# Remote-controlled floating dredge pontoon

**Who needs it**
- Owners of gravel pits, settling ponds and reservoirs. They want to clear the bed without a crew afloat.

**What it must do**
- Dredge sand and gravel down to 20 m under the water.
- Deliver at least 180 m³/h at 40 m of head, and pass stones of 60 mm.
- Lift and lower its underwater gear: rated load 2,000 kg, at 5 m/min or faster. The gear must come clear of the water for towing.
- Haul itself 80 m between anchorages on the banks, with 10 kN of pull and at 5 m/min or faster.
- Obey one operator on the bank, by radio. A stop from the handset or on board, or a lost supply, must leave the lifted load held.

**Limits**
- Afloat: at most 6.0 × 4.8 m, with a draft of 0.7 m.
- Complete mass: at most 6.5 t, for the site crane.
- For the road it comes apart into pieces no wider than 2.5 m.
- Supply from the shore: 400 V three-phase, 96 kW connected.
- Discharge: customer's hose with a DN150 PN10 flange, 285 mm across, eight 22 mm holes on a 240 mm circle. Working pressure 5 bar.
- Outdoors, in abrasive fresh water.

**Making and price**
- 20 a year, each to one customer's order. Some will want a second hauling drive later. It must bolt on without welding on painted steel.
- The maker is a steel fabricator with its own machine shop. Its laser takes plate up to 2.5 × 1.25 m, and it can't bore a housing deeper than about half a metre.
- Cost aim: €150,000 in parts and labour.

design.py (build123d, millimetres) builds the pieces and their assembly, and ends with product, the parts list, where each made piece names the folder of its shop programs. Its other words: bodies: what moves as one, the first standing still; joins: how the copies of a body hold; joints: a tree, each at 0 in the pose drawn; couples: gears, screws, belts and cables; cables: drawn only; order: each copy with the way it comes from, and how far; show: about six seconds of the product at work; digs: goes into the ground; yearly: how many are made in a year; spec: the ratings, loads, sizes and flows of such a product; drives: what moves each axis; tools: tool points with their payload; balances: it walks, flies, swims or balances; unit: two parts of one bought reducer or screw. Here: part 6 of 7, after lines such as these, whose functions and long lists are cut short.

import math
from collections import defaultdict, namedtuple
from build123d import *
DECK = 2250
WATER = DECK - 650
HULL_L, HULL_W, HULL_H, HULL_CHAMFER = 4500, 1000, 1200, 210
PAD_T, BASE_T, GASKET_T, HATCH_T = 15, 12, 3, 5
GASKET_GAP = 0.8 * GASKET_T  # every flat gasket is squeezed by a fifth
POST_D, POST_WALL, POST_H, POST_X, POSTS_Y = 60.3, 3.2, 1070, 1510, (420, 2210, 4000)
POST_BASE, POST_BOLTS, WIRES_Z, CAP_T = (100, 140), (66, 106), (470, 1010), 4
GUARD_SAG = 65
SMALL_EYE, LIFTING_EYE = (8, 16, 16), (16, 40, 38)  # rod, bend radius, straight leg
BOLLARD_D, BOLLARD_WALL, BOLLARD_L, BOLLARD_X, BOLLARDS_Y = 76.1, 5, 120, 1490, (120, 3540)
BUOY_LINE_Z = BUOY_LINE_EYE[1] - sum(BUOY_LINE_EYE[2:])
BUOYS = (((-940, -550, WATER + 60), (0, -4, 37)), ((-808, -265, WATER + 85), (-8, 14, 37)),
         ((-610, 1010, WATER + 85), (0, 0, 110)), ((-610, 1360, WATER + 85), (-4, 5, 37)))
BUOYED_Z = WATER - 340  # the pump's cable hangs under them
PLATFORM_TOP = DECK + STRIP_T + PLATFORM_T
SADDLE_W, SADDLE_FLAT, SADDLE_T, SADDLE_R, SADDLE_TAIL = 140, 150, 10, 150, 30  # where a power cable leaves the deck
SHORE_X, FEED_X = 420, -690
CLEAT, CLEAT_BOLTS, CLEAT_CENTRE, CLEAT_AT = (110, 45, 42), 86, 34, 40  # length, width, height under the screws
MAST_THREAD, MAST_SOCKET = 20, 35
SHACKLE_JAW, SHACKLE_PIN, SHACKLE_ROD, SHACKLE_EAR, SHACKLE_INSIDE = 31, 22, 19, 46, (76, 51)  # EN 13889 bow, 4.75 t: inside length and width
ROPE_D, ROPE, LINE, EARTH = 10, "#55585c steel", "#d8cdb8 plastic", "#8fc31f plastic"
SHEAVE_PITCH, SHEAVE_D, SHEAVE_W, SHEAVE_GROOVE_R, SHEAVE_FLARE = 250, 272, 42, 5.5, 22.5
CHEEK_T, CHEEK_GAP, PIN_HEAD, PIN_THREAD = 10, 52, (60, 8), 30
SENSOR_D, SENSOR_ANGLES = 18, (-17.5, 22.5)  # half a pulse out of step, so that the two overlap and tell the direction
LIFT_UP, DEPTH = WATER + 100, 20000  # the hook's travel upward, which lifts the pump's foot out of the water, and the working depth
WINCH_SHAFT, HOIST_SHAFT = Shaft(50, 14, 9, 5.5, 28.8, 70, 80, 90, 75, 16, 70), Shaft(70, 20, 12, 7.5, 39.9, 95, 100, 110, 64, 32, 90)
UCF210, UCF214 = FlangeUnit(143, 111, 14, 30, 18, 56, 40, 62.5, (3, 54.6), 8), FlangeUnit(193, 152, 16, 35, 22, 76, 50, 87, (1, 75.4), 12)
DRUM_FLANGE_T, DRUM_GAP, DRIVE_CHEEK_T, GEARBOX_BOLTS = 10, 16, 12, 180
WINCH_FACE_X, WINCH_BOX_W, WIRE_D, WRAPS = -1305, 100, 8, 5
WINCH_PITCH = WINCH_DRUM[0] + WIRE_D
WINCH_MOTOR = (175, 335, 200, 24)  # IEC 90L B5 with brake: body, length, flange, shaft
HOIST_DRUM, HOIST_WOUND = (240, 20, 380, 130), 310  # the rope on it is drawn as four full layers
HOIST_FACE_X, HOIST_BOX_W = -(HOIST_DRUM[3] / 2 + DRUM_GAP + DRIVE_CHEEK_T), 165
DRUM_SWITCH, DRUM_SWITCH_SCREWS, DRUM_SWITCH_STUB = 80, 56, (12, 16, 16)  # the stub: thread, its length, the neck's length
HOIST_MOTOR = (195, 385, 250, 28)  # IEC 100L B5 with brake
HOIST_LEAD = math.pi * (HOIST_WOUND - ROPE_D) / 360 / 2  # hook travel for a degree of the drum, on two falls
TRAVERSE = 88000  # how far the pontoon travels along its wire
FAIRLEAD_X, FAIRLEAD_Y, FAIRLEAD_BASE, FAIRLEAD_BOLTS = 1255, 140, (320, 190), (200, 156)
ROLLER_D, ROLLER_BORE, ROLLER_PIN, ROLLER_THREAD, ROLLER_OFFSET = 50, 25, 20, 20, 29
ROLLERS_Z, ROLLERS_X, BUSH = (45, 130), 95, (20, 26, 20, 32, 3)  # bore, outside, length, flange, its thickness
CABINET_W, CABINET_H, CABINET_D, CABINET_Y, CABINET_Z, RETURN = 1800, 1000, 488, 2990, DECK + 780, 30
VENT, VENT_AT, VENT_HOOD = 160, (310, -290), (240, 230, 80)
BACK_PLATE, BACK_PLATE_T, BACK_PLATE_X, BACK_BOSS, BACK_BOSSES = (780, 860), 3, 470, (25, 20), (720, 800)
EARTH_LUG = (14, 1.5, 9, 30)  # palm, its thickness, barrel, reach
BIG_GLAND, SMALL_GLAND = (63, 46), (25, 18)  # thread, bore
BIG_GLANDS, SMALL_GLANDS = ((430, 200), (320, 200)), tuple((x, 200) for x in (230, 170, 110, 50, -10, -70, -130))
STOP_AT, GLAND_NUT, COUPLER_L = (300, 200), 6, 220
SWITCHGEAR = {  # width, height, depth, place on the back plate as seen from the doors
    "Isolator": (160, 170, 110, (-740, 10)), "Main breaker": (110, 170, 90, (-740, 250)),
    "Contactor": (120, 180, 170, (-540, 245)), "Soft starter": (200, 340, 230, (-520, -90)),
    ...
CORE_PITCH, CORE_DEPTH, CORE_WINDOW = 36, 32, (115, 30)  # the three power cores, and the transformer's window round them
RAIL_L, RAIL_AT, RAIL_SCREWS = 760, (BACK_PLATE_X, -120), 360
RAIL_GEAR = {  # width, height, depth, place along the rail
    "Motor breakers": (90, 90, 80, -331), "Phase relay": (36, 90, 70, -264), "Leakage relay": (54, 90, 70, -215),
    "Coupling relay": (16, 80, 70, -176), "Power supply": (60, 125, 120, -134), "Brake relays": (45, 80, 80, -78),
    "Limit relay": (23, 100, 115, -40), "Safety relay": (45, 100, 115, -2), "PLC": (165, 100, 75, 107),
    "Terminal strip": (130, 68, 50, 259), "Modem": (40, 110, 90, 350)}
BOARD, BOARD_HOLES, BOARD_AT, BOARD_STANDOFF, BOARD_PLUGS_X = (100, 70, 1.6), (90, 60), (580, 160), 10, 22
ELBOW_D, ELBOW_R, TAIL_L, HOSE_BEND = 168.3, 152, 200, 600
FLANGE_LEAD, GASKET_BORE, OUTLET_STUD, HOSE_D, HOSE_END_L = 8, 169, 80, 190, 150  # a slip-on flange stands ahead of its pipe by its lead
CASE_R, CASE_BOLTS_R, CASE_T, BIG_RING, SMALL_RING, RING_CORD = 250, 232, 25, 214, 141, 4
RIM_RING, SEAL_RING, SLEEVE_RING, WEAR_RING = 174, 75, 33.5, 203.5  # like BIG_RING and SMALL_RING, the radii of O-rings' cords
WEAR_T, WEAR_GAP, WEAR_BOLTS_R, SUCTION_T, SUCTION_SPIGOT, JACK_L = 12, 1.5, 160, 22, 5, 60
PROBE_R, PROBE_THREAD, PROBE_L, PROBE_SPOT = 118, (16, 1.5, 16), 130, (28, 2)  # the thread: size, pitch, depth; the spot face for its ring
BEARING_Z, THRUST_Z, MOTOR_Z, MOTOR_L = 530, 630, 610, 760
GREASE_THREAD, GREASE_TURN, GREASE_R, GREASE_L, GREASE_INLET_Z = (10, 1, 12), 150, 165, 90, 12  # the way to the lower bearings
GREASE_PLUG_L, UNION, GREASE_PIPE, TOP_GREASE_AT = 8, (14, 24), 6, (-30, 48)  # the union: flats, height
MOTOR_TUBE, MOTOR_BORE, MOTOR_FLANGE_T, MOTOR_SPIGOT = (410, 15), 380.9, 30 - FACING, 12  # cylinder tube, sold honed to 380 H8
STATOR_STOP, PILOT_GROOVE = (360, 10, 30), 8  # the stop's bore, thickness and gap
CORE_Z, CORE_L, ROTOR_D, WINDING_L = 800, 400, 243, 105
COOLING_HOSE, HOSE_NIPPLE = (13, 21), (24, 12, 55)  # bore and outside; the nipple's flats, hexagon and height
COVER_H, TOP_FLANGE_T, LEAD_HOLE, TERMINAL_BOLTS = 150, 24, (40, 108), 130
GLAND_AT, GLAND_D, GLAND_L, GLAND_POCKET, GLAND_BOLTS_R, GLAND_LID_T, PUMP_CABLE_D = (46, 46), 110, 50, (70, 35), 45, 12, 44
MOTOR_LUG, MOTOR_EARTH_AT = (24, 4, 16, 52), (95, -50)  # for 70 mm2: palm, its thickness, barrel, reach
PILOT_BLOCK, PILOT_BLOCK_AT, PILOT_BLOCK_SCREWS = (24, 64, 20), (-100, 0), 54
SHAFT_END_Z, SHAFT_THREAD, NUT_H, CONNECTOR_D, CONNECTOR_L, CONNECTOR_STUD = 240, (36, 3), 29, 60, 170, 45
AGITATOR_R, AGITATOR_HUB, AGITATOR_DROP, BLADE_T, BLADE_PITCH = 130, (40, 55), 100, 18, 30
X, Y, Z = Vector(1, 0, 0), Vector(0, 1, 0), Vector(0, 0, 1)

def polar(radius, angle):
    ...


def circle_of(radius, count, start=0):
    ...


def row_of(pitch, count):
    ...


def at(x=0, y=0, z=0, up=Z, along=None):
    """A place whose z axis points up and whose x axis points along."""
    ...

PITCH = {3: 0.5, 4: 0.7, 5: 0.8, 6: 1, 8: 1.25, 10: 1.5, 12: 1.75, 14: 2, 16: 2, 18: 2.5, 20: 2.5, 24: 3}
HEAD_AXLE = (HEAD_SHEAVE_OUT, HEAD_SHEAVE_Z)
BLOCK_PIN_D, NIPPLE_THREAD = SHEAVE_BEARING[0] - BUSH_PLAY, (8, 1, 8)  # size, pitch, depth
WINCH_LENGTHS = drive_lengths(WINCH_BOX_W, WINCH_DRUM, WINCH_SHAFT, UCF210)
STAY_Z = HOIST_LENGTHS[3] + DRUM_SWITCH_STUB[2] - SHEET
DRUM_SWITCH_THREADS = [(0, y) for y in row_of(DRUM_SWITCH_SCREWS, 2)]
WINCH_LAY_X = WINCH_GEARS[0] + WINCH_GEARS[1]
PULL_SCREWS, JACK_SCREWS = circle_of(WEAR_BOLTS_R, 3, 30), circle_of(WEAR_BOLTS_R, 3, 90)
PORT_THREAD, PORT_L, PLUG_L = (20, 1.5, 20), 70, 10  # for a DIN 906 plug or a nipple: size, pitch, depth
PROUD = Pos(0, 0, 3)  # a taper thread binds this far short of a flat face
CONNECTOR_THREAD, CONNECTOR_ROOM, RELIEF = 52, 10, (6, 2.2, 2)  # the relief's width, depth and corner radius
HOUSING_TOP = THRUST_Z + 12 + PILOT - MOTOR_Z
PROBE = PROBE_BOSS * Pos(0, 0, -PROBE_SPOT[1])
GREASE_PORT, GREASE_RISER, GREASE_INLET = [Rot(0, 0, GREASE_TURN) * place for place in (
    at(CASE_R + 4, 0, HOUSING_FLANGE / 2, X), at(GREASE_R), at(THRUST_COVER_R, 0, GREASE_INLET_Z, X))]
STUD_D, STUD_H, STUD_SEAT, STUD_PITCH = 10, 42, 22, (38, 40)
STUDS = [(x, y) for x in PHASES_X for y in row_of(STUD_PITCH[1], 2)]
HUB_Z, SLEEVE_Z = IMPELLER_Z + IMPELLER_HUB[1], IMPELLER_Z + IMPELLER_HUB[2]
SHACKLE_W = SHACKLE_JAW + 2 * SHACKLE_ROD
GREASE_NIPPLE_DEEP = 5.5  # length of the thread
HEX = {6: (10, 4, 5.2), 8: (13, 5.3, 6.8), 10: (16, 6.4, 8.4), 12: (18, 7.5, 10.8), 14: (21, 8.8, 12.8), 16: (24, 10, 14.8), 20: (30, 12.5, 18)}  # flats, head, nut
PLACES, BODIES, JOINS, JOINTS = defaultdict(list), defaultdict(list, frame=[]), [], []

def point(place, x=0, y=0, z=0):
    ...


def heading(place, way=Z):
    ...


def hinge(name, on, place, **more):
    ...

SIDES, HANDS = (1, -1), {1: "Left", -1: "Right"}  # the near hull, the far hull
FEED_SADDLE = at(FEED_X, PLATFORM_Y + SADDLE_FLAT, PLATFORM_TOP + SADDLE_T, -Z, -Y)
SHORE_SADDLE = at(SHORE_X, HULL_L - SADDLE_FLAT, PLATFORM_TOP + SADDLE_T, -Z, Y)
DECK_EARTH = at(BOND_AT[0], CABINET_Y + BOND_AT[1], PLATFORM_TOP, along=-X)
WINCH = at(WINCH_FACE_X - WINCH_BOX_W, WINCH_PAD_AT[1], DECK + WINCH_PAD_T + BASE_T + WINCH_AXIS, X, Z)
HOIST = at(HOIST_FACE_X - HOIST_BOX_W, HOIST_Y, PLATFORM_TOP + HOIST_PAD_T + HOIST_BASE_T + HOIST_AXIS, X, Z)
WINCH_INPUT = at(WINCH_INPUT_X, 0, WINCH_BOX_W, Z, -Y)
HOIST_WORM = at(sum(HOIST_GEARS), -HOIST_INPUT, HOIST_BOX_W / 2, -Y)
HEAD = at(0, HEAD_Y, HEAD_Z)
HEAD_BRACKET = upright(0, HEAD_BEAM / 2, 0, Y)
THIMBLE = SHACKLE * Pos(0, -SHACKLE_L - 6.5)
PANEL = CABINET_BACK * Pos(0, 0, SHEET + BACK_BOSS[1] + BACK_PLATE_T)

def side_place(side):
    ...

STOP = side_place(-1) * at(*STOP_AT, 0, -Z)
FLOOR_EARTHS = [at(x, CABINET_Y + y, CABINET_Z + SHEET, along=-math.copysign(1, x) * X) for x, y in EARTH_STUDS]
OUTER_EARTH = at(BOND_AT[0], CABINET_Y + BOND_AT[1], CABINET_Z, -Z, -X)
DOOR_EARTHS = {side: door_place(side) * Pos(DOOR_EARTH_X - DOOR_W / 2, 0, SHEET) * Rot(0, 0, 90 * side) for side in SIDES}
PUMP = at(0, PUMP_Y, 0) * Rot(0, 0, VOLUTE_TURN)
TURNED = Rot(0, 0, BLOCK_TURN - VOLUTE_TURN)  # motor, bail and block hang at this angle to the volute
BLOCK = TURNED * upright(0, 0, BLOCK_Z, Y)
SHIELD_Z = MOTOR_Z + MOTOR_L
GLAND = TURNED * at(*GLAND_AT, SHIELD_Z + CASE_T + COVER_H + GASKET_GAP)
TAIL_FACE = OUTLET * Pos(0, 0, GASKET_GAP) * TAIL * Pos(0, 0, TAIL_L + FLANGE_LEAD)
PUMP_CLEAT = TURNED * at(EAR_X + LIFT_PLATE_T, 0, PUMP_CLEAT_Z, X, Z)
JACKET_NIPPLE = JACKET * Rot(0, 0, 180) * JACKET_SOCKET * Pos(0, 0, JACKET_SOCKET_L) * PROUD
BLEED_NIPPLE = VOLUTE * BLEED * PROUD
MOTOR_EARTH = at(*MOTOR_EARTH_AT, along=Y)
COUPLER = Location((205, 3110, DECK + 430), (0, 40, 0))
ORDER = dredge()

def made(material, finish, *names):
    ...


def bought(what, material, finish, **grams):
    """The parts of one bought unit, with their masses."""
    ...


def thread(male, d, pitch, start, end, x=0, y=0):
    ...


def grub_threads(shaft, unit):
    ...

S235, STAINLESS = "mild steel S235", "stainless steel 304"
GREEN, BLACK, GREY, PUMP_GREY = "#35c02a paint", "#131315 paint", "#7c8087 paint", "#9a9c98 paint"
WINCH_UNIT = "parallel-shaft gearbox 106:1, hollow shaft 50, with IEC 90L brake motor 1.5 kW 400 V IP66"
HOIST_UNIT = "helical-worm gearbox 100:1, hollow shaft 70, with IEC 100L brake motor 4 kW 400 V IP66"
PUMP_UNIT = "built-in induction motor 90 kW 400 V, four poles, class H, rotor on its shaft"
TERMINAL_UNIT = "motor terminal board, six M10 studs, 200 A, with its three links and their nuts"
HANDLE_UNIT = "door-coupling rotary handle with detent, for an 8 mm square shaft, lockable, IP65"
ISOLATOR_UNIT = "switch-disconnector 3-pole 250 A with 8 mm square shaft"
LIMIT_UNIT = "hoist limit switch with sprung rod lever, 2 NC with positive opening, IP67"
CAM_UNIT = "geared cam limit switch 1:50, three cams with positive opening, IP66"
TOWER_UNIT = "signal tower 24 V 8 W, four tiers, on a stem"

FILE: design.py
RATINGS = {"Isolator": (ISOLATOR_UNIT, 2200), "Main breaker": ("circuit breaker 3-pole 200 A with shunt release", 2000),
           "Contactor": ("contactor 3-pole 185 A, coil 230 V, 300 VA to pull in", 5000), "Soft starter": ("soft starter 90 kW 400 V 170 A with bypass, control 24 V", 14000),
           "Hoist inverter": ("frequency inverter 5.5 kW 400 V 13 A with brake chopper, brake-control relay and safe torque off", 3200),
           "Winch inverter": ("frequency inverter 2.2 kW 400 V 5.5 A with brake-control relay and safe torque off", 1600),
           "Radio receiver": ("radio remote receiver 24 V with RS-485, two stop relays and a key relay", 900),
           "Leakage transformer": ("core-balance current transformer 250 A, window 115 x 30", 900),
           "Load limiter": ("hoist load limiter 24 V for one load cell, two overload relays and a slack-rope relay", 250),
           "Probe relay": ("pump monitoring relay 24 V for a moisture probe and winding thermistors", 200),
           "Power terminals": ("terminals 95 mm2, 232 A, three poles and earth", 1400),
           "Power supply": ("rail power supply 400 V to 24 V 10 A", 1000), "Motor breakers": ("motor circuit breakers 16 A and 10 A", 600),
           "Phase relay": ("phase sequence relay 400 V", 130), "Leakage relay": ("earth-leakage relay 300 mA, two stages", 250),
           "Safety relay": ("two-channel safety relay 24 V", 300), "Brake relays": ("two brake contactors 24 V 6 A", 350),
           "Limit relay": ("safety relay 24 V with self-reset", 180), "Coupling relay": ("coupling relay, coil 24 V 20 mA, contact 230 V 8 A", 70),
           "Control transformer": ("control transformer 400 V to 230 V 250 VA with fuses", 3900),
           "PLC": ("PLC 24 V, 24 inputs, 16 relay outputs 2 A, 2 analogue, RS-485", 620), "Modem": ("4G modem 24 V", 250),
           "Terminal strip": ("25 two-level rail terminals 2.5 mm2, 50 ways", 250), "Heater": ("cabinet heater 24 V 50 W with thermostat and thermal fuse", 300)}
FASTENERS = {"Bolt": "ISO4017", "Screw": "ISO4762", "Sunk screw": "ISO10642", "Nut": "ISO4032", "Lock nut": "ISO7040"}
O_RINGS = {"Big O-ring": BIG_RING, "Rim O-ring": RIM_RING, "Small O-ring": SMALL_RING, "Seal O-ring": SEAL_RING, "Sleeve O-ring": SLEEVE_RING,
           "Wear O-ring": WEAR_RING}

PIECES = {
    **made(S235, GREEN, "Hull top", "Hull bow top", "Bulkhead", "Transom", "Ring frame", "Stringer", "Hatch ring", "Hatch cover", "Lifting eye",
           "Eye seat", "Deck lug", "Test socket", "Float boss", "Post pad", "Bollard pad", "Fairlead pad", "Winch pad", "Foot pad", "Deck strip",
           "Side strip", "Platform shell", "Platform wall", "Platform beam", "Fore deck", "Aft deck", "Keel angle", "Hoist pad", "Stand pad",
           "Cable saddle", "Middle wall", "Post knee"),
    **made(S235, "#14182a paint", "Hull bottom", "Bow stub", "Stub cap"),
    **made(S235, BLACK, "Post", "Post base", "Post cap", "Small eye", "Bollard", "Bollard base", "Bollard cap", "Bollard pin", "Fairlead base",
           "Fairlead cheek", "Fairlead top", "Level roller", "Upright roller", "Front leg", "Aft leg", "Foot", "Leg plate", "Cable duct",
           "Head plate", "Head beam", "Head cap", "Gusset", "Anchor lug", "Head cheek", "Sensor cheek", "Mast base", "Mast", "Block cheek",
           "Block spacer", "Crush sleeve", "Winch cheek", "Hoist cheek", "Winch base", "Hoist base", "Winch guard", "Winch barrel",
           "Winch flange", "Drum hub", "Stand upright", "Top rail", "Bottom rail", "End arm", "Post arm", "Stand post",
           "Stand base", "Stand mast", "Striker", "Capstan cone", "Stand web"),
    **made("structural steel S355", BLACK, "Hoist hub", "Hoist barrel", "Hoist flange"),
    **made(S235, "zinc steel", "End washer", "Side ring", "Middle ring", "Drum spacer", "Float washer", "Bearing retainer", "Hoist spacer",
           "Hoist washer", "Rope clamp", "Thrust cover"),
    **made("steel C45", "zinc steel", "Sheave", "Sheave pin", "Hook pin", "Winch shaft", "Hoist shaft"),
    **made(STAINLESS, "#b9ae9c stainless steel", "Cabinet back", "Cabinet roof", "Cabinet floor", "Outlet side", "Inlet side", "Mullion", "Vent hood",
           "Door", "Isolator door", "Door stop", "Back boss", "Door rail", "Door stile", "Drip strip", "Cabinet tab"),
    **made(STAINLESS, "stainless steel", "Sheave hood", "Level pin", "Upright pin", "Seal housing", "Gland body", "Gland lid", "Steel washer",
           "Impeller washer", "Seal retainer", "Switch stay"),
    **made("stainless steel 316", "stainless steel", "Block pin"),
    **made("phosphor bronze", "bronze", "Sheave bush"),
    **made("galvanised steel DX51D", "zinc steel", "Power plate", "Control plate"),
    **made("HDPE", "#27242a plastic", "Side float", "End float"),
    **made("HDPE", "#f03018 plastic", "Buoy"),
    **made("rubber EPDM", "black rubber", "Hatch gasket", "Rubber washer", "Gland gasket", "Jacket gasket"),
    **made("foam", "black rubber", "Door seal"),
    **made("FR4", "green", "Depth board"),
    **made(S235, PUMP_GREY, "Strainer foot", "Strainer", "Strainer top", "Motor tube", "Motor flange", "Cooling jacket", "Lifting plate",
           "Outlet flange", "Hose tail", "Tail flange", "Bearing cover", "Bail spacer", "Strainer floor", "Stator stop", "Jacket ring",
           "Jacket socket"),
    **made("alloy steel 42CrMo4", PUMP_GREY, "Bail", "Connector", "Impeller", "Agitator"),
    **made("ductile iron", PUMP_GREY, "Volute", "Suction cover"),
    **made("cast iron", PUMP_GREY, "Oil chamber", "Bearing housing", "End shield", "Top cover"),
    **made("wear steel 450 HB", PUMP_GREY, "Lower wear plate", "Upper wear plate"),
    **made("stainless steel 420", "stainless steel", "Shaft sleeve"),
    **{name: {"bought": f"{FASTENERS[kind]} {size}", "finish": "stainless steel"}
       for name in PLACES for kind, _, size in [name.rpartition(" ")] if kind in FASTENERS},
    "Hatch bolt": {"bought": "ISO4017 M12x20", "finish": GREEN},
    "Plug M20": {"bought": "ISO4017 M20x20", "finish": "stainless steel"},
    "Grub screw": {"bought": "ISO4026 M8x8", "finish": "stainless steel"},
    "Hoist grub screw": {"bought": "ISO4026 M12x12", "finish": "stainless steel"},
    "Jack screw": {"bought": f"ISO4026 M12x{JACK_L}", "finish": "stainless steel"},
    "Outlet stud": {"bought": f"ISO4026 M20x{OUTLET_STUD}", "finish": "stainless steel"},
    **bought("sealing ring DIN 7603 A 20 x 26 x 1.5", "copper", "copper", Plug_ring=3),
    **bought("sealing ring DIN 7603 A 8 x 12 x 1", "copper", "copper", Door_ring=0.5),
    **bought("full-face flange gasket EN 1514-1, DN150 PN10, 3 mm", "rubber EPDM", "black rubber", Flange_gasket=140),
    **bought("flanged end of a dredge hose, DN150 PN10", "steel", BLACK, Hose_end=11000),
    **bought("tinned cable lug, 6 mm eye", "copper", "zinc steel", Earth_lug=9),
    **bought("aluminium-clad brake resistor 100 ohm 600 W with thermal switch", "aluminium", "aluminium", Brake_resistor=1100),
    **bought(ISOLATOR_UNIT, "steel", "zinc steel", Isolator_shaft=190),
    **bought("taper screw plug DIN906 M20x1.5, steel, hexagon socket 10", "steel", "zinc steel", Oil_plug=19),
    **bought("taper screw plug DIN906 M10x1, steel, hexagon socket 5", "steel", "zinc steel", Grease_plug=4),
    **bought("straight pipe union for 6 mm, taper thread M10 x 1", "steel", "zinc steel", Grease_union=25),
    **bought("swivel hose nipple for a bore of 13, taper thread M20 x 1.5, with crimp ferrule", "stainless steel", "stainless steel", Hose_nipple=140),
    **bought("tinned cable lug 70 mm2, 10 mm eye", "copper", "zinc steel", Motor_earth_lug=45),
    **bought("terminal block, four poles, 2.5 mm2", "PA6", "grey plastic", Pilot_block=35),
    **bought("grease nipple M8x1, DIN 71412 A, straight", "zinc steel", "zinc steel", Grease_nipple=4.4),
    **bought("shim ring 10 x 16 x 1, steel, DIN 988", "steel", "steel", Pin_shim=1),
    **bought("spin-weld plug 25, HDPE", "HDPE", "#27242a plastic", Float_plug=4),
    **bought("two-bolt cable cleat for a cable of 38 to 46", "PA6-GF30", "black plastic", Cable_cleat=260),
    **bought("hexagon nut M36 x 3", "stainless steel", "stainless steel", Impeller_nut=390),
    **bought(WINCH_UNIT, "cast iron", GREY, Winch_gearbox=20000, Winch_motor=4500, Winch_cowl=700),
    **bought(WINCH_UNIT, "steel", "steel", Winch_wheel=11000, Winch_layshaft=3500, Winch_rotor=5000, Winch_brake=3000),
    **bought(WINCH_UNIT, "steel and copper", "copper", Winch_stator=7000),
    **bought(HOIST_UNIT, "cast iron", BLACK, Hoist_gearbox=48000, Hoist_motor=6500, Hoist_cowl=900),
    **bought(HOIST_UNIT, "steel", "steel", Hoist_wheel=17000, Hoist_rotor=14500, Hoist_brake=5000),
    **bought(HOIST_UNIT, "steel and copper", "copper", Hoist_stator=14000),
    **bought(PUMP_UNIT, "steel and copper", "copper", Pump_stator=255000),
    **bought(PUMP_UNIT, "steel", "steel", Pump_rotor=195000),
    **bought("flanged bearing unit UCF210, shaft 50", "cast iron", BLACK, Bearing_unit=2100),
    **bought("flanged bearing unit UCF210, shaft 50", "bearing steel 100Cr6", "steel", Bearing_unit_ring=350),
    **bought("flanged bearing unit UCF214, shaft 70", "cast iron", BLACK, Hoist_bearing=4100),
    **bought("flanged bearing unit UCF214, shaft 70", "bearing steel 100Cr6", "steel", Hoist_bearing_ring=1100),
    **bought("galvanised wire rope 8 mm, 110 m from bank to bank: its turns on the capstan", "steel", "zinc steel", Winch_wire=560),
    **bought("rotation-resistant wire rope 10 mm, 52 m, with one plain end, wound on its drum", "steel", "blackened steel", Hoist_rope=20000),
    **bought("key steel DIN 6885 A 14 x 9", "steel C45", "steel", Winch_key=250),
    **bought("key steel DIN 6885 A 20 x 12", "steel C45", "steel", Hoist_key=540),
    **bought("parallel key DIN 6885 A 18 x 11 x 70", "steel C45", "steel", Impeller_key=105),
    **bought("flanged sintered bush 20 x 26 x 20, flange 32 x 3", "sintered bronze", "bronze", Roller_bush=35),
    **bought("ball bearing 6208-2RS, 40 x 80 x 18", "bearing steel 100Cr6", "steel", Sheave_bearing_inner_ring=120, Sheave_bearing_outer_ring=250),
    **bought("angular contact ball bearing 7216, 80 x 140 x 26", "bearing steel 100Cr6", "steel", Ball_bearing_inner_ring=500, Ball_bearing_outer_ring=950),
    **bought("cylindrical roller bearing NU313, 65 x 140 x 33", "bearing steel 100Cr6", "steel", Roller_bearing_inner_ring=700, Roller_bearing_outer_ring=1550),
    **bought("thrust ball bearing 51218, 90 x 135 x 35", "bearing steel 100Cr6", "steel", Thrust_bearing_seat=1100, Thrust_bearing_washer=650),
    **bought("wave spring 122 x 134, free height 9, 2 kN at its fitted 5", "spring steel", "blackened steel", Thrust_spring=60),
    **bought("water-in-oil probe M16 x 1.5, 24 V, with its sealing ring", "stainless steel", "stainless steel", Moisture_probe=80),
    **bought("rotary shaft seal 90 x 110 x 12, NBR", "rubber NBR", "black rubber", Lip_seal=60),
    **bought("rotary shaft seal 110 x 130 x 12, NBR", "rubber NBR", "black rubber", Grease_seal=75),
    **bought("spring-loaded PTFE lip seal 90 x 110 x 12, 10 bar", "PTFE", "white plastic", PTFE_seal=70),
    **bought("V-ring 90, polyurethane", "rubber", "black rubber", V_ring=20),
    **bought(TERMINAL_UNIT, "bakelite", "brown plastic", Terminal_board=600),
    **bought(TERMINAL_UNIT, "copper", "copper", Terminal_link=26),
    **bought(TERMINAL_UNIT, "brass", "brass", Terminal_nut=10),
    **bought("butt-weld elbow 90 degrees DN150, short radius", S235, PUMP_GREY, Elbow=6700),
    **bought("eye hook with latch, 5 t", "alloy steel", BLACK, Hook=7000),
    **bought("bow shackle EN 13889, 4.75 t", "steel", "zinc steel", Shackle=800),
    **bought("shackle bolt M22, 4.75 t", "steel", "zinc steel", Shackle_bolt=380),
    **bought("self-locking shackle nut M22", "steel", "zinc steel", Shackle_nut=75),
    **bought("tension link load cell 3 t, 2 mV/V, 10 V, IP67", "stainless steel", "stainless steel", Load_cell=3100),
    **bought("wire rope eye with thimble and ferrule, 10 mm", "steel", "zinc steel", Thimble=300),
    **bought("whip antenna 433 MHz, 1.5 m, M20 stud", "glass fibre", "white plastic", Antenna=450),
    **bought("whip antenna 433 MHz, 1.5 m, M20 stud", "aluminium", BLACK, Antenna_foot=500),
    **bought(TOWER_UNIT, "PC", "black plastic", Tower_stem=250, Tower_cap=70),
    **bought(TOWER_UNIT, "PC", "white plastic", White_tier=70), **bought(TOWER_UNIT, "PC", "#1440d0 plastic", Blue_tier=70),
    **bought(TOWER_UNIT, "PC", "#ff7010 plastic", Amber_tier=70), **bought(TOWER_UNIT, "PC", "#d81418 plastic", Red_tier=70),
    **bought("4G and WLAN rod antenna with its wall clamp", "PVC and aluminium", "#b8bcc0 plastic", Stub_aerial=440),
    **bought("LED floodlight 24 V 20 W, IP67", "aluminium", "#d8d4cc paint", Floodlight=700),
    **bought("sensor junction box, six M12 ports, IP67", "PA6", "black plastic", Junction_box=320),
    **bought("CEE plug and connector 16 A 400 V, seven poles, IP67", "PA6", "#a01820 plastic", Winch_coupler=450),
    **bought(LIMIT_UNIT, "zinc", "black plastic", Limit_switch=400),
    **bought(LIMIT_UNIT, "stainless steel", "blackened steel", Limit_lever=230),
    **bought(CAM_UNIT, "PA6", "black plastic", Drum_switch=450),
    **bought(CAM_UNIT, "stainless steel", "stainless steel", Drum_switch_shaft=65),
    **bought("inductive sensor M18, PNP, 24 V, IP67", "brass", "chrome", Depth_sensor=70),
    **bought("weld-on lift-off hinge 14 x 80, pin half", STAINLESS, "stainless steel", Left_hinge_pin=62, Right_hinge_pin=62),
    **bought("weld-on lift-off hinge 14 x 80, socket half", STAINLESS, "stainless steel", Left_hinge_socket=37, Right_hinge_socket=37),
    **bought("top-hat rail EN 60715, 35 x 7.5", "steel", "zinc steel", Mounting_rail=330),
    **bought("hexagon standoff M3 x 10, male and female", "brass", "brass", Standoff=2),
    **bought("filter fan 24 V 8 W, 100 m3/h", "ABS", "grey plastic", Filter_fan=800),
    **bought("outlet filter for a 160 cut-out", "ABS", "grey plastic", Outlet_filter=300),
    **bought("cable gland M63 x 1.5, IP68", "PA6", "black plastic", Big_gland=110),
    **bought("cable gland M25 x 1.5, IP68", "PA6", "black plastic", Small_gland=20),
    **bought("gland locknut M63 x 1.5", "PA6", "black plastic", Big_gland_nut=20),
    **bought("gland locknut M25 x 1.5", "PA6", "black plastic", Small_gland_nut=4),
    **bought("emergency stop button 22 mm, 2 NC", "PA6", "yellow plastic", Stop_button=42),
    **bought("emergency stop button 22 mm, 2 NC", "PA6", "red plastic", Stop_button_head=14),
    **bought("sensor locknut M18 x 1", "brass", "chrome", Sensor_nut=8),
    **bought(HANDLE_UNIT, "PA6", "yellow plastic", Isolator_handle_base=90),
    **bought(HANDLE_UNIT, "PA6 and steel", "red plastic", Isolator_handle=130),
    **bought("panel nut M22 x 1.5", "PA6", "grey plastic", Stop_button_nut=4),
    **{name: {"bought": what, "material": "PC-ABS V0", "finish": "#4a4e55 plastic", "grams": grams} for name, (what, grams) in RATINGS.items()},
    **{name: {"bought": f"O-ring {2 * radius - RING_CORD:g} x {RING_CORD}, NBR", "material": "rubber NBR", "finish": "black rubber", "grams": round(radius / 10)}
       for name, radius in O_RINGS.items()},
}
PIECES["V-ring"] = PIECES.pop("V ring")
THREADS = {
    "Winch gearbox": [thread(False, 16, 2, WINCH_BOX_W, WINCH_BOX_W - 20, *p) for p in circle_of(GEARBOX_BOLTS / 2, 4)],
    "Hoist gearbox": [thread(False, 16, 2, HOIST_BOX_W, HOIST_BOX_W - 22, *p) for p in circle_of(GEARBOX_BOLTS / 2, 4)],
    "Pump rotor": [thread(True, *SHAFT_THREAD, SHAFT_END_Z, HUB_Z)], "Impeller nut": [thread(False, *SHAFT_THREAD, 0, NUT_H)],
    "Connector": [thread(False, *SHAFT_THREAD, CONNECTOR_L, CONNECTOR_L - CONNECTOR_THREAD), thread(True, *SHAFT_THREAD, -RELIEF[0], -CONNECTOR_STUD)],
    "Bearing unit ring": grub_threads(WINCH_SHAFT, UCF210), "Hoist bearing ring": grub_threads(HOIST_SHAFT, UCF214),
    "Drum switch": [thread(False, 5, 0.8, 0, 12, *p) for p in DRUM_SWITCH_THREADS],
    "Drum switch shaft": [thread(True, DRUM_SWITCH_STUB[0], 1.75, -DRUM_SWITCH_STUB[2], -sum(DRUM_SWITCH_STUB[1:]))],
    "Shackle bolt": [thread(True, SHACKLE_PIN, 2.5, 2 - SHACKLE_W, -SHACKLE_W - 28)], "Shackle nut": [thread(False, SHACKLE_PIN, 2.5, 0, SHACKLE_ROD)],
    "Moisture probe": [thread(True, *PROBE_THREAD[:2], 0, 4 - PROBE_THREAD[2])], "Grease nipple": [thread(True, *NIPPLE_THREAD[:2], -GREASE_NIPPLE_DEEP, 0)],
    "Terminal board": [thread(True, STUD_D, PITCH[STUD_D], STUD_SEAT, STUD_H, *p) for p in STUDS],
    "Terminal nut": [thread(False, STUD_D, PITCH[STUD_D], 0, HEX[STUD_D][2])],
    "Suction cover": [thread(False, 12, 1.75, 0, SUCTION_T, *p) for p in JACK_SCREWS],
    "Agitator": [thread(False, *SHAFT_THREAD, 0, -AGITATOR_HUB[1])],
    **{name: [{**thread(True, *size[:2], 0, -length), "taper": "1:16"}]
       for size, length, names in ((PORT_THREAD, PLUG_L, ("Oil plug", "Hose nipple")), (GREASE_THREAD, GREASE_PLUG_L, ("Grease plug", "Grease union")))
       for name in names},
    "Antenna foot": [thread(True, MAST_THREAD, 2.5, 0, -30)], "Tower stem": [thread(True, MAST_THREAD, 2.5, 0, -30)],
    "Depth sensor": [thread(True, SENSOR_D, 1, 40, -CHEEK_T - 2)],
    "Standoff": [thread(True, 3, 0.5, 0, -6), thread(False, 3, 0.5, BOARD_STANDOFF, BOARD_STANDOFF - 7)],
    "Big gland": [thread(True, BIG_GLAND[0], 1.5, 0, -12)], "Big gland nut": [thread(False, BIG_GLAND[0], 1.5, 0, GLAND_NUT)],
    "Small gland": [thread(True, SMALL_GLAND[0], 1.5, 0, -12)], "Small gland nut": [thread(False, SMALL_GLAND[0], 1.5, 0, GLAND_NUT)],
    "Sensor nut": [thread(False, SENSOR_D, 1, 0, GLAND_NUT)],
    "Stop button": [thread(True, 22, 1.5, 0, -13)], "Stop button nut": [thread(False, 22, 1.5, 0, GLAND_NUT)]}
for piece, listed in THREADS.items():
    PIECES[piece]["threads"] = listed

# The hoist pays out as its drum turns forward.
SHEAVE_Y, SHEAVE_Z = point(HEAD * HEAD_BRACKET, *HEAD_AXLE)[1:]
PAY_OUT = DEPTH - WATER
FALL = [0, SHEAVE_Y - SHEAVE_PITCH / 2, SHEAVE_Z]
WINCH_TURNS = round(360 * TRAVERSE / (math.pi * WINCH_PITCH) / 2)
hinge("hoist drum", "frame", HOIST * Pos(0, 0, HOIST_BOX_W), range=[round(-LIFT_UP / HOIST_LEAD), round(PAY_OUT / HOIST_LEAD)])
hinge("winch drum", "frame", WINCH * Pos(0, 0, WINCH_BOX_W), range=[-WINCH_TURNS, WINCH_TURNS])
hinge("winch layshaft", "frame", WINCH * Pos(WINCH_LAY_X, 0, WINCH_BOX_W / 2))
JOINTS.insert(0, {"name": "hook", "type": "cord", "on": "frame", "moves": "pump", "at": FALL, "axis": [0, 0, -1], "range": [-LIFT_UP, PAY_OUT]})
JOINTS.append({"name": "stop button", "type": "slide", "on": "frame", "moves": "stop button", "at": point(STOP, z=20), "axis": heading(STOP, -Z),
               "range": [0, 5], "holds_by": ["Stop button-1", "Stop button head-1"]})


def cable(d, finish, *points):
    """Each point is (x, y, z) on the frame, or (body, x, y, z)."""
    through = [(p[0], p[1:]) if isinstance(p[0], str) else ("frame", p) for p in points]
    return {"d": d, "finish": finish, "through": [[body, [round(v, 1) for v in p]] for body, p in through]}


def lead(d, *points):
    return cable(d, "black rubber", *points)


def on_pump(place, *points):
    return [("pump", *point(PUMP * place, *p)) for p in points]


def over_deck(*points):
    return [(x, y, DECK + z) for x, y, z in points]


def hoist_rope():
    """From the drum over the head sheave, down round the block and up to the thimble."""
    _, drum_y, drum_z = point(HOIST)
    slope = round(90 - math.degrees(math.atan2(SHEAVE_Z - drum_z, drum_y - SHEAVE_Y)))
    off_drum = [(0, drum_y + y, drum_z + z) for y, z in [polar(HOIST_WOUND / 2 + ROPE_D / 2, slope)]]
    over = [(0, SHEAVE_Y + y, SHEAVE_Z + z) for k in range(9) for y, z in [polar(SHEAVE_PITCH / 2, slope + k * (180 - slope) / 8)]]
    under = on_pump(BLOCK, *[polar(SHEAVE_PITCH / 2, -k * 22.5) for k in range(9)])
    runs = (off_drum + over[:1], over, [FALL, under[0]], under, [under[-1], ("shackle", *point(HEAD * THIMBLE, y=-133))])
    return [cable(ROPE_D, ROPE, *run) for run in runs]


def traverse_wires():
    """One wire runs on and off the capstan; both its ends are made fast ashore."""
    waist, drum_y, drum_z = point(WINCH, z=sum(WINCH_LENGTHS[:2]) / 2)
    half = (WRAPS - 1) * WIRE_D / 2
    under, roller_top = drum_z - WINCH_PITCH / 2, DECK + PAD_T + BASE_T + ROLLERS_Z[0] + (ROLLER_D + WIRE_D) / 2
    return [cable(WIRE_D, ROPE, (x, drum_y, under), (-FAIRLEAD_X, y, roller_top), (-FAIRLEAD_X, end, roller_top + 20))
            for x, y, end in ((waist - half, FAIRLEAD_Y - ROLLER_OFFSET, -1140), (waist + half, HULL_L - FAIRLEAD_Y + ROLLER_OFFSET, HULL_L + 1140))]


def guard_wires():
    """Each span hangs between two eyes, with a rigging screw at its bow end."""
    wires, reach = [], POST_D / 2 + SMALL_EYE[0] / 2 + SMALL_EYE[1] + SMALL_EYE[2]
    for x, z, (start, end) in [(side * POST_X, DECK + z, span) for side in SIDES for z in WIRES_Z for span in zip(POSTS_Y, POSTS_Y[1:])]:
        hook = (x, start + 300, z - GUARD_SAG)
        wires += [cable(9, "blackened steel", (x, start + reach, z), hook),
                  cable(5, ROPE, hook, (x, (start + end) / 2, z - GUARD_SAG), (x, end - reach, z))]
    return wires


def mooring_line():
    """Lies loose on the near deck, from the bollard to the bow post's upper eye."""
    low = DECK + 40
    turn = [(BOLLARD_X + x, BOLLARDS_Y[0] + y, low + 3 * k) for k, (x, y) in enumerate(circle_of(BOLLARD_D / 2 + 10, 6, 240))]
    return cable(16, LINE, *turn, (1300, 250, low), (1000, 380, low), (850, 510, low), (930, 700, low), (1200, 560, low + 5),
                 *over_deck((1440, 330, 140), (1560, 380, 430), (1590, 440, 830), (1560, 470, 970), (POST_X, POSTS_Y[0] + 48, WIRES_Z[1] - 4)))


def buoyed():
    """The places on the pump's cable that the buoys carry, from the bow aft."""
    return [(*point(Location(*buoy), z=BUOY_LINE_Z)[:2], BUOYED_Z) for buoy in BUOYS]


def buoy_lines():
    """Under water, from each buoy's lower eye to the pump's cable. The four lift 50 kg, which is 17 m of it"""
    return [cable(8, LINE, (x, y, z + PUMP_CABLE_D / 2), (f"buoy {k}", *point(Location(*buoy), z=BUOY_LINE_Z)))
            for k, (buoy, (x, y, z)) in enumerate(zip(BUOYS, buoyed()), 1)]


def terminal(name, end, x=0, depth=20):
    """A place on the top (1) or bottom (-1) of a device, in the back plates' coordinates."""
    _, height, _, place = {**SWITCHGEAR, **RAIL_GEAR}[name]
    u, v = place if name in SWITCHGEAR else (RAIL_AT[0] + place, RAIL_AT[1])
    return u + x, v + end * height / 2, depth


def inside(*points):
    return [point(PANEL, *p) for p in points]


def jumper(d, a, b, level):
    """A wire that leaves both terminals toward that level and runs across there."""
    (x0, y0, z0), (x1, y1, z1) = a, b
    bend = math.copysign(min(4 * d, abs(x1 - x0) / 2), x1 - x0)

    def corner(x, y, z, way):
        rise = [(x, level - math.copysign(k * 4 * d, level - y), z) for k in (2, 1) if k == 1 or abs(level - y) > 12 * d]
        return rise + [(x + k * way, level, z) for k in (1, 2) if k == 1 or abs(x1 - x0) > 20 * d]

    return lead(d, *inside(a, *corner(x0, y0, z0, bend), *corner(x1, y1, z1, -bend)[::-1], b))


def through_gland(place, x=0):
    """From inside the cabinet down to the outside."""
    return [(place[0] + x, CABINET_Y + place[1], CABINET_Z + z) for z in (50, 0, -60)]


def supply_wiring():
    wires = []
    for k in (-1, 0, 1):  # three cores of 70 mm2; the first three pass the leakage transformer's window
        x = CORE_PITCH * k
        for low, high, shift in (("Power terminals", "Isolator", 0), ("Isolator", "Main breaker", 0), ("Soft starter", "Contactor", -20)):
            wires.append(lead(15, *inside(terminal(low, 1, x + shift, CORE_DEPTH), terminal(high, -1, x, CORE_DEPTH))))
        wires.append(jumper(15, terminal("Main breaker", 1, -x, CORE_DEPTH), terminal("Contactor", 1, x, CORE_DEPTH), 430 + 22 * k))
    wires += [jumper(9, terminal("Main breaker", 1, 48, 12), terminal("Motor breakers", 1, -30, 12), 385),
              jumper(9, terminal("Motor breakers", 1, -10, 45), terminal("Hoist inverter", 1, 20, 85), 400),
              jumper(7, terminal("Motor breakers", 1, 10, 32), terminal("Winch inverter", 1, 20, 32), 365),
              jumper(5, terminal("Power supply", 1, 0, 30), terminal("Terminal strip", 1, 20, 34), -10),
              jumper(5, terminal("Power supply", 1, -18, 30), terminal("Radio receiver", -1, 0, 30), 70),
              jumper(5, terminal("Terminal strip", -1, 56, 24), terminal("Heater", 1, -10, 24), -230),
              jumper(5, terminal("Motor breakers", 1, 30, 20), terminal("Control transformer", 1, -30, 20), 372),
              lead(5, point(side_place(-1), VENT_AT[0] - VENT / 2, VENT_AT[1], 50), *inside((830, -260, 140), (775, -215, 60), terminal("Terminal strip", -1, 40, 28))),
              lead(7, *inside(terminal("Hoist inverter", -1, 48, 50), (-255, 20, 50), terminal("Brake resistor", 1, 0, 15)))]
    chain = list(RAIL_GEAR)
    wires += [jumper(4, terminal(a, -1, 4), terminal(b, -1, -4), RAIL_AT[1] - 90) for a, b in zip(chain, chain[1:])]
    for k, (name, depth) in enumerate((("Hoist inverter", 70), ("Winch inverter", 60))):  # a brake's two cores join its motor's cable here
        wires.append(lead(7, *inside(terminal("Brake relays", -1, 12 * k, 45), (350, -230 - 15 * k, 60), (60, -200 - 15 * k, 70),
                                     (-120, -15 * k, 80), (SWITCHGEAR[name][3][0] - 15, 35, depth), terminal(name, -1, -20, depth))))
    return wires


INVERTERS = ("Winch inverter", "Hoist inverter")


def command_wiring():
    """From the radio to the PLC, from the PLC to every starter, and from each inverter to its brake."""
    width, _, _, (x, _) = SWITCHGEAR["Soft starter"]
    board = [(BOARD_AT[0] + u, BOARD_AT[1] - BOARD[1] / 2 + 6, BOARD_STANDOFF + 6) for u in (-BOARD_PLUGS_X, BOARD_PLUGS_X)]
    return [jumper(6, terminal("Radio receiver", -1, 65, 42), terminal("PLC", 1, -76, 42), 100),
            *[jumper(6, terminal("PLC", 1, -66 + 10 * k, 18 + 10 * k), terminal(name, -1, 30, 18 + 10 * k), 20 - 15 * k) for k, name in enumerate(INVERTERS)],
            lead(6, *inside(terminal("PLC", 1, -46, 40), (531, 10, 40), (507, 35, 40), (0, 35, 40), (x + width / 2, 35, 40))),
            jumper(4, terminal("PLC", -1, -60, 36), terminal("Coupling relay", -1, 0, 36), RAIL_AT[1] - 120),
            jumper(5, terminal("Control transformer", -1, -40, 34), terminal("Coupling relay", 1, -4, 34), 85),
            lead(5, *inside(terminal("Coupling relay", 1, 4, 40), (300, 60, 60), (345, 125, 60), (355, 200, 60), (355, 430, 80), (330, 455, 80),
                            (-500, 455, 80), (-520, 435, 80), terminal("Contactor", 1, 20, 80))),
            *[jumper(5, terminal(name, -1, 16, 12 + 34 * k), terminal("Brake relays", 1, -16 + 8 * k, 12 + 34 * k), -12) for k, name in enumerate(INVERTERS)],
            lead(6, *inside(terminal("PLC", 1, -10), (560, 30, 20), board[0])),
            lead(6, *inside(terminal("Terminal strip", 1, -40, 14), (680, -40, 14), (608, 70, 14), board[1]))]


def safety_wiring():
    """The stops, the final limit, the pump's own trips, and the load limiter."""
    width, _, _, (x, y) = SWITCHGEAR["Leakage transformer"]
    stops = [lead(6, *inside(terminal("Radio receiver", -1, 50, 45), (330, 70, 50), (455, 0, 52), terminal("Safety relay", 1, 5, 50))),
             lead(6, point(STOP, z=-55), *inside((780, 190, 260), (600, 90, 140), (490, 0, 66), terminal("Safety relay", 1, 16, 62))),
             jumper(4, terminal("Safety relay", 1, -16, 40), terminal("Brake relays", 1, 16, 40), -45),
             jumper(5, terminal("Safety relay", 1, -4, 60), terminal("Winch inverter", -1, 5, 60), 58),
             jumper(4, terminal("Safety relay", -1, -14, 60), terminal("Limit relay", -1, 6, 60), RAIL_AT[1] - 75)]
    limit = [jumper(5, terminal("Terminal strip", 1, -56, 24), terminal("Limit relay", 1, 6, 24), -30),
             jumper(4, terminal("Radio receiver", -1, 30, 10), terminal("Limit relay", 1, 0, 10), 70),
             jumper(5, terminal("Limit relay", 1, -4, 66), terminal("Hoist inverter", -1, 5, 66), 48),
             jumper(4, terminal("Limit relay", 1, -6, 30), terminal("Brake relays", 1, 6, 30), -52)]
    trips = [lead(5, *inside(terminal("Safety relay", 1, 12, 34), (482, 60, 34), (520, 92, 34), (660, 92, 34), (688, 125, 34), terminal("Probe relay", -1, -12, 34))),
             jumper(4, terminal("Probe relay", -1, 12, 8), terminal("Phase relay", 1, -8, 8), 108),
             jumper(4, terminal("Phase relay", 1, 8, 38), terminal("Leakage relay", 1, -18, 38), -52),
             jumper(4, terminal("Leakage relay", 1, 18, 22), terminal("Coupling relay", 1, 0, 22), -52),
             lead(5, *inside((x + width / 2, y, 20), (-642, -190, 20), (-636, -290, 20), (-570, -340, 20), (-240, -345, 20), (150, -300, 28), (250, -240, 36),
                             terminal("Leakage relay", -1, 0, 36))),
             lead(4, *inside(terminal("Leakage relay", 1, 0, 40), (245, 0, 80), (100, 100, 90), (80, 360, 20), (55, 408, 20), (-760, 408, 14), (-785, 385, 12),
                             terminal("Main breaker", 1, -48, 12))),
             jumper(6, terminal("Terminal strip", 1, 5, 22), terminal("Probe relay", -1, 0, 22), 120),
             lead(5, *inside(terminal("Soft starter", -1, 75, 100), (-420, -320, 95), (-300, -365, 70), (300, -340, 60), (660, -270, 34),
                             terminal("Terminal strip", -1, 0, 30)))]
    limiter = [lead(6, *inside(terminal("Terminal strip", 1, -22, 14), (700, 20, 46), (655, 120, 46), (645, 210, 36), (590, 245, 30), terminal("Load limiter", -1, 20, 30))),
               *[jumper(5, terminal("Load limiter", 1, -10 + 20 * k, 28), terminal(name, 1, -30, 28), 418 + 10 * k) for k, name in enumerate(INVERTERS)]]
    return stops + limit + trips + limiter


CHAMBER = TURNED * at(z=SHIELD_Z + CASE_T)  # the floor of the pump's terminal chamber
CRUTCH = Pos(*GLAND_AT, COVER_H - 45)  # where the pump cable's sheath ends


def earth_leads():
    """Shore earth to the cabinet, the cabinet to each door and to the deck, and the pump cable's fourth core at both its ends."""
    def lug(boss, out=0):
        return point(boss, EARTH_LUG[3] + out, 0, BACK_BOSS[1] + (EARTH_LUG[1] + EARTH_LUG[2]) / 2)

    supply, (_, palm, barrel, reach) = FLOOR_EARTHS[2], MOTOR_LUG
    runs = [(9, *inside(terminal("Power terminals", -1, -60, 60), (-790, -400, 70), (-690, -440, 90)), lug(supply, 45), lug(supply)),
            (13, *inside((-455, -310, 105), (-520, -345, 60), (-640, -385, 30), (-670, -365, 20), terminal("Power terminals", -1, 65, 20))),
            (13, *on_pump(CHAMBER * CRUTCH, (12, 0, 0), (28, 18, -45)),
             *on_pump(CHAMBER * MOTOR_EARTH, (reach + 45, 6, 24), (reach + 15, 0, (palm + barrel) / 2), (reach, 0, (palm + barrel) / 2)))]
    for side, stud in zip(SIDES, FLOOR_EARTHS):  # a loop lets the door swing
        runs.append((5, lug(DOOR_EARTHS[side]), lug(DOOR_EARTHS[side], 60), point(stud, 150, 0, 200), lug(stud, 70), lug(stud)))
    return [*[cable(d, EARTH, *run) for d, *run in runs],
            lead(9, lug(OUTER_EARTH), lug(OUTER_EARTH, 25), point(OUTER_EARTH, 80, 0, 120), point(DECK_EARTH, 80, 0, 120), lug(DECK_EARTH, 25), lug(DECK_EARTH))]

def over_saddle(saddle):
    """Through the cleat and round the bend."""
    outside = SADDLE_R + SADDLE_T
    return ([point(saddle, CLEAT_AT + x, 0, -CLEAT_CENTRE) for x in row_of(CLEAT[1], 3)]
            + [point(saddle, SADDLE_FLAT + x, 0, outside - z) for angle in (75, 45, 15) for x, z in [polar(outside + PUMP_CABLE_D / 2 + 2, angle)]])


def hose_bend(angle, aside=0):
    """From the nipple the hose bends toward the open bow."""
    y, z = polar(HOSE_BEND, angle)
    return aside, HOSE_BEND - y, GASKET_GAP + HOSE_END_L + z


HOSE_X, BESIDE_HOSE = point(PUMP * TAIL_FACE)[0], (HOSE_D + PUMP_CABLE_D) / 2
HOSE_RUN = ((0, WATER - 180), (-600, WATER - 240), (-1300, WATER - 280))  # y and z


def lashings():
    """They tie the pump's cable to the hose, every 600 along it."""
    def turn(*body, y, z):
        loop = ([polar(HOSE_D / 2 + 4, angle) for angle in range(-120, 121, 40)]
                + [(u - BESIDE_HOSE, v) for angle in (130, 180, 230) for u, v in [polar(PUMP_CABLE_D / 2 + 4, angle)]])
        return cable(8, LINE, *[(*body, HOSE_X + u, y, z + v) for u, v in loop + loop[:1]])

    _, y, z = point(PUMP * TAIL_FACE, *hose_bend(90))
    return [turn("pump", y=y, z=z), *[turn(y=y, z=z) for y, z in HOSE_RUN[:2]]]


def power_cables():
    """The hose runs on to the floating line, which gives as the pump sinks. The pump's cable is tied to it for 22 m, and comes back
    to the bow under the buoys, so that it never hangs lower than the pump's outlet."""
    floor = PLATFORM_TOP - DECK + PUMP_CABLE_D / 2 + 2
    shore = lead(PUMP_CABLE_D, *inside(terminal("Power terminals", -1, 20, 40), (-660, -400, 80), (-520, -380, 160)), *through_gland(BIG_GLANDS[0]),
                 *over_deck((430, 3220, 400), (425, 3380, 120), *[(SHORE_X, y, floor) for y in (3600, 3700, 4050, 4150)]),
                 *over_saddle(SHORE_SADDLE), (SHORE_X, 4850, WATER))
    first, second, third, fourth = buoyed()
    afloat = [(FEED_X, 2460, WATER + 150), (FEED_X, 2380, WATER - 250), (FEED_X + 10, 2050, WATER - 450), (FEED_X + 40, 1650, WATER - 400), fourth, third,
              (-650, 400, WATER - 480), (-700, -80, WATER - 420), second, first, (-900, -900, WATER - 400), (-620, -1200, WATER - 420), (-180, -1200, WATER - 380),
              (HOSE_X - BESIDE_HOSE - 50, -930, WATER - 290), *[(HOSE_X - BESIDE_HOSE, y, z) for y, z in HOSE_RUN[1::-1]]]
    feed = lead(PUMP_CABLE_D, *inside(terminal("Soft starter", -1, 60, 100), (-455, -310, 105), (-390, -370, 145)), *through_gland(BIG_GLANDS[1]),
                *over_deck((300, 3230, 450), (160, 3340, 160), (-60, 3410, floor + 8), (-200, 3420, floor), (-500, 3410, floor),
                           (FEED_X + 20, 3300, floor), (FEED_X, 3050, floor)),
                *over_saddle(FEED_SADDLE), *afloat, *on_pump(TAIL_FACE, hose_bend(90, BESIDE_HOSE)), ("pump", 100, 850, 1480), ("pump", 40, 1100, 1540),
                *on_pump(PUMP_CLEAT, *[(0, y, CLEAT_CENTRE) for y in (330, 60, 0, -60)]),
                *on_pump(GLAND, (250, 210, 70), (160, 260, 220), (40, 130, 270), (0, 0, 150), (0, 0, 62), (0, 0, 0)), *on_pump(CHAMBER * CRUTCH, (0, 0, 0)))
    hose = lead(HOSE_D, *on_pump(TAIL_FACE, *map(hose_bend, (0, 15, 40, 65, 90))), *[(HOSE_X, y, z) for y, z in HOSE_RUN])
    return [shore, feed, hose, *lashings()]


def pump_leads():
    """Three phases from the cable to the board and on to the stator; the probe, the thermistors and the four pilot cores meet at their own block."""
    crutch, block = CHAMBER * CRUTCH, CHAMBER * Pos(*PILOT_BLOCK_AT, PILOT_BLOCK[2])
    groove, hole = (PILOT_GROOVE - MOTOR_BORE) / 2, -LEAD_HOLE[1]
    leads = [lead(30, *on_pump(CHAMBER, (0, -155, -90), (0, -148, -73), (0, -120, -55), (0, hole, -25), (0, -100, 20), (0, -85, 45)))]
    for k, x in enumerate(row_of(STUD_PITCH[0], 3)):
        leads += [lead(13, *on_pump(crutch, (-12 + 9 * k, 6 - 9 * k, 0)), *on_pump(CHAMBER, (x / 2 + 17, 38 - 4 * k, 72), (x, STUD_PITCH[1] / 2, STUD_H))),
                  lead(13, *on_pump(CHAMBER, (x / 4, -85, 45), (0.7 * x, -55, 60), (x, -STUD_PITCH[1] / 2, STUD_H)))]
    probe = lead(4, *on_pump(at(z=MOTOR_Z) * PROBE, (0, 0, 25), (0, 0, 40)),
                 *on_pump(TURNED, *[(0, groove + y, z) for y, z in ((35, 665), (6, 685), (0, 720), (0, CORE_Z), (0, CORE_Z + CORE_L), (0, SHIELD_Z - 80))]),
                 *on_pump(CHAMBER, (-10, -175, -73), (-24, -135, -57), (-17, hole, -40), (-17, hole, 5), (-55, -90, 30)), *on_pump(block, (6, -35, 15), (6, -15, 0)))
    thermistors = lead(3, *on_pump(CHAMBER, (30, -150, -90), (28, -125, -60), (17.5, hole, -40), (17.5, hole, 5), (18, -108, 55), (-40, -100, 60), (-90, -55, 45)),
                       *on_pump(block, (6, -15, 20), (6, -5, 0)))
    pilots = lead(8, *on_pump(crutch, (0, 14, 0)), *on_pump(CHAMBER, (25, 80, 75), (-35, 88, 55), (-88, 50, 45)), *on_pump(block, (-6, 15, 18), (-6, 5, 0)))
    return [*leads, probe, thermistors, pilots]


def pump_pipes():
    """Grease to the thrust cover, and water from the volute's outlet to the jacket."""
    riser, inlet = at(z=MOTOR_Z) * GREASE_RISER * PROUD, at(z=MOTOR_Z + HOUSING_TOP) * GREASE_INLET * PROUD
    grease = cable(GREASE_PIPE, "copper", *on_pump(riser, (0, 0, UNION[1]), (0, 0, UNION[1] + 8)), *on_pump(inlet, (0, 0, UNION[1] + 25), (0, 0, UNION[1])))
    ferrule = HOSE_NIPPLE[2]
    water = lead(COOLING_HOSE[1], *on_pump(BLEED_NIPPLE, (0, 0, ferrule), (0, 0, ferrule + 120)), *on_pump(at(), (345, 160, 850), (370, -80, 1100)),
                 *on_pump(JACKET_NIPPLE, (0, 0, ferrule + 60), (0, 0, ferrule)))
    return [grease, water]


def motor_cables():
    floor = PLATFORM_TOP - DECK + 9
    hoist = lead(16, *inside(terminal("Hoist inverter", -1, -20, 70), (-300, -150, 100)), *through_gland(SMALL_GLANDS[0]),
                 *over_deck((215, 3220, 550), (90, 3230, 470), (-20, 3130, 580)), *[point(HOIST * HOIST_WORM, 0.55 * HOIST_MOTOR[0], y, 100) for y in (90, 48)])
    to_coupler = lead(14, *inside(terminal("Winch inverter", -1, -20, 60), (-180, -150, 100)), *through_gland(SMALL_GLANDS[1]),
                      *over_deck((250, 3150, 660), (305, 3112, 570)), ("coupler", *point(COUPLER, z=COUPLER_L / 2)))
    winch = lead(14, ("coupler", *point(COUPLER, z=-COUPLER_L / 2)),
                 *over_deck((70, 3110, 250), (-80, 3130, floor + 30), (-300, 3060, floor), (-430, 2935, floor + 5), (-560, 2925, floor + 5),
                            (FEED_X, 2900, floor + 60), (-785, 2830, floor + 10), (-795, 2660, floor + 2), (-860, 2490, 25), (-1000, 2450, 70), (-1125, 2350, 260)),
                 point(WINCH * WINCH_INPUT, 0.55 * WINCH_MOTOR[0], -48, 100))
    cams = lead(10, *inside(terminal("Terminal strip", -1, -48, 28), (600, -320, 100), (-30, -380, 160)), *through_gland(SMALL_GLANDS[2]),
                *over_deck((130, 3120, 620), (210, 2960, 460)), point(HOIST, 0, -DRUM_SWITCH - 20, STAY_Z + DRUM_SWITCH / 2),
                point(HOIST, 0, -DRUM_SWITCH / 2, STAY_Z + DRUM_SWITCH / 2))
    return [hoist, to_coupler, winch, cams]
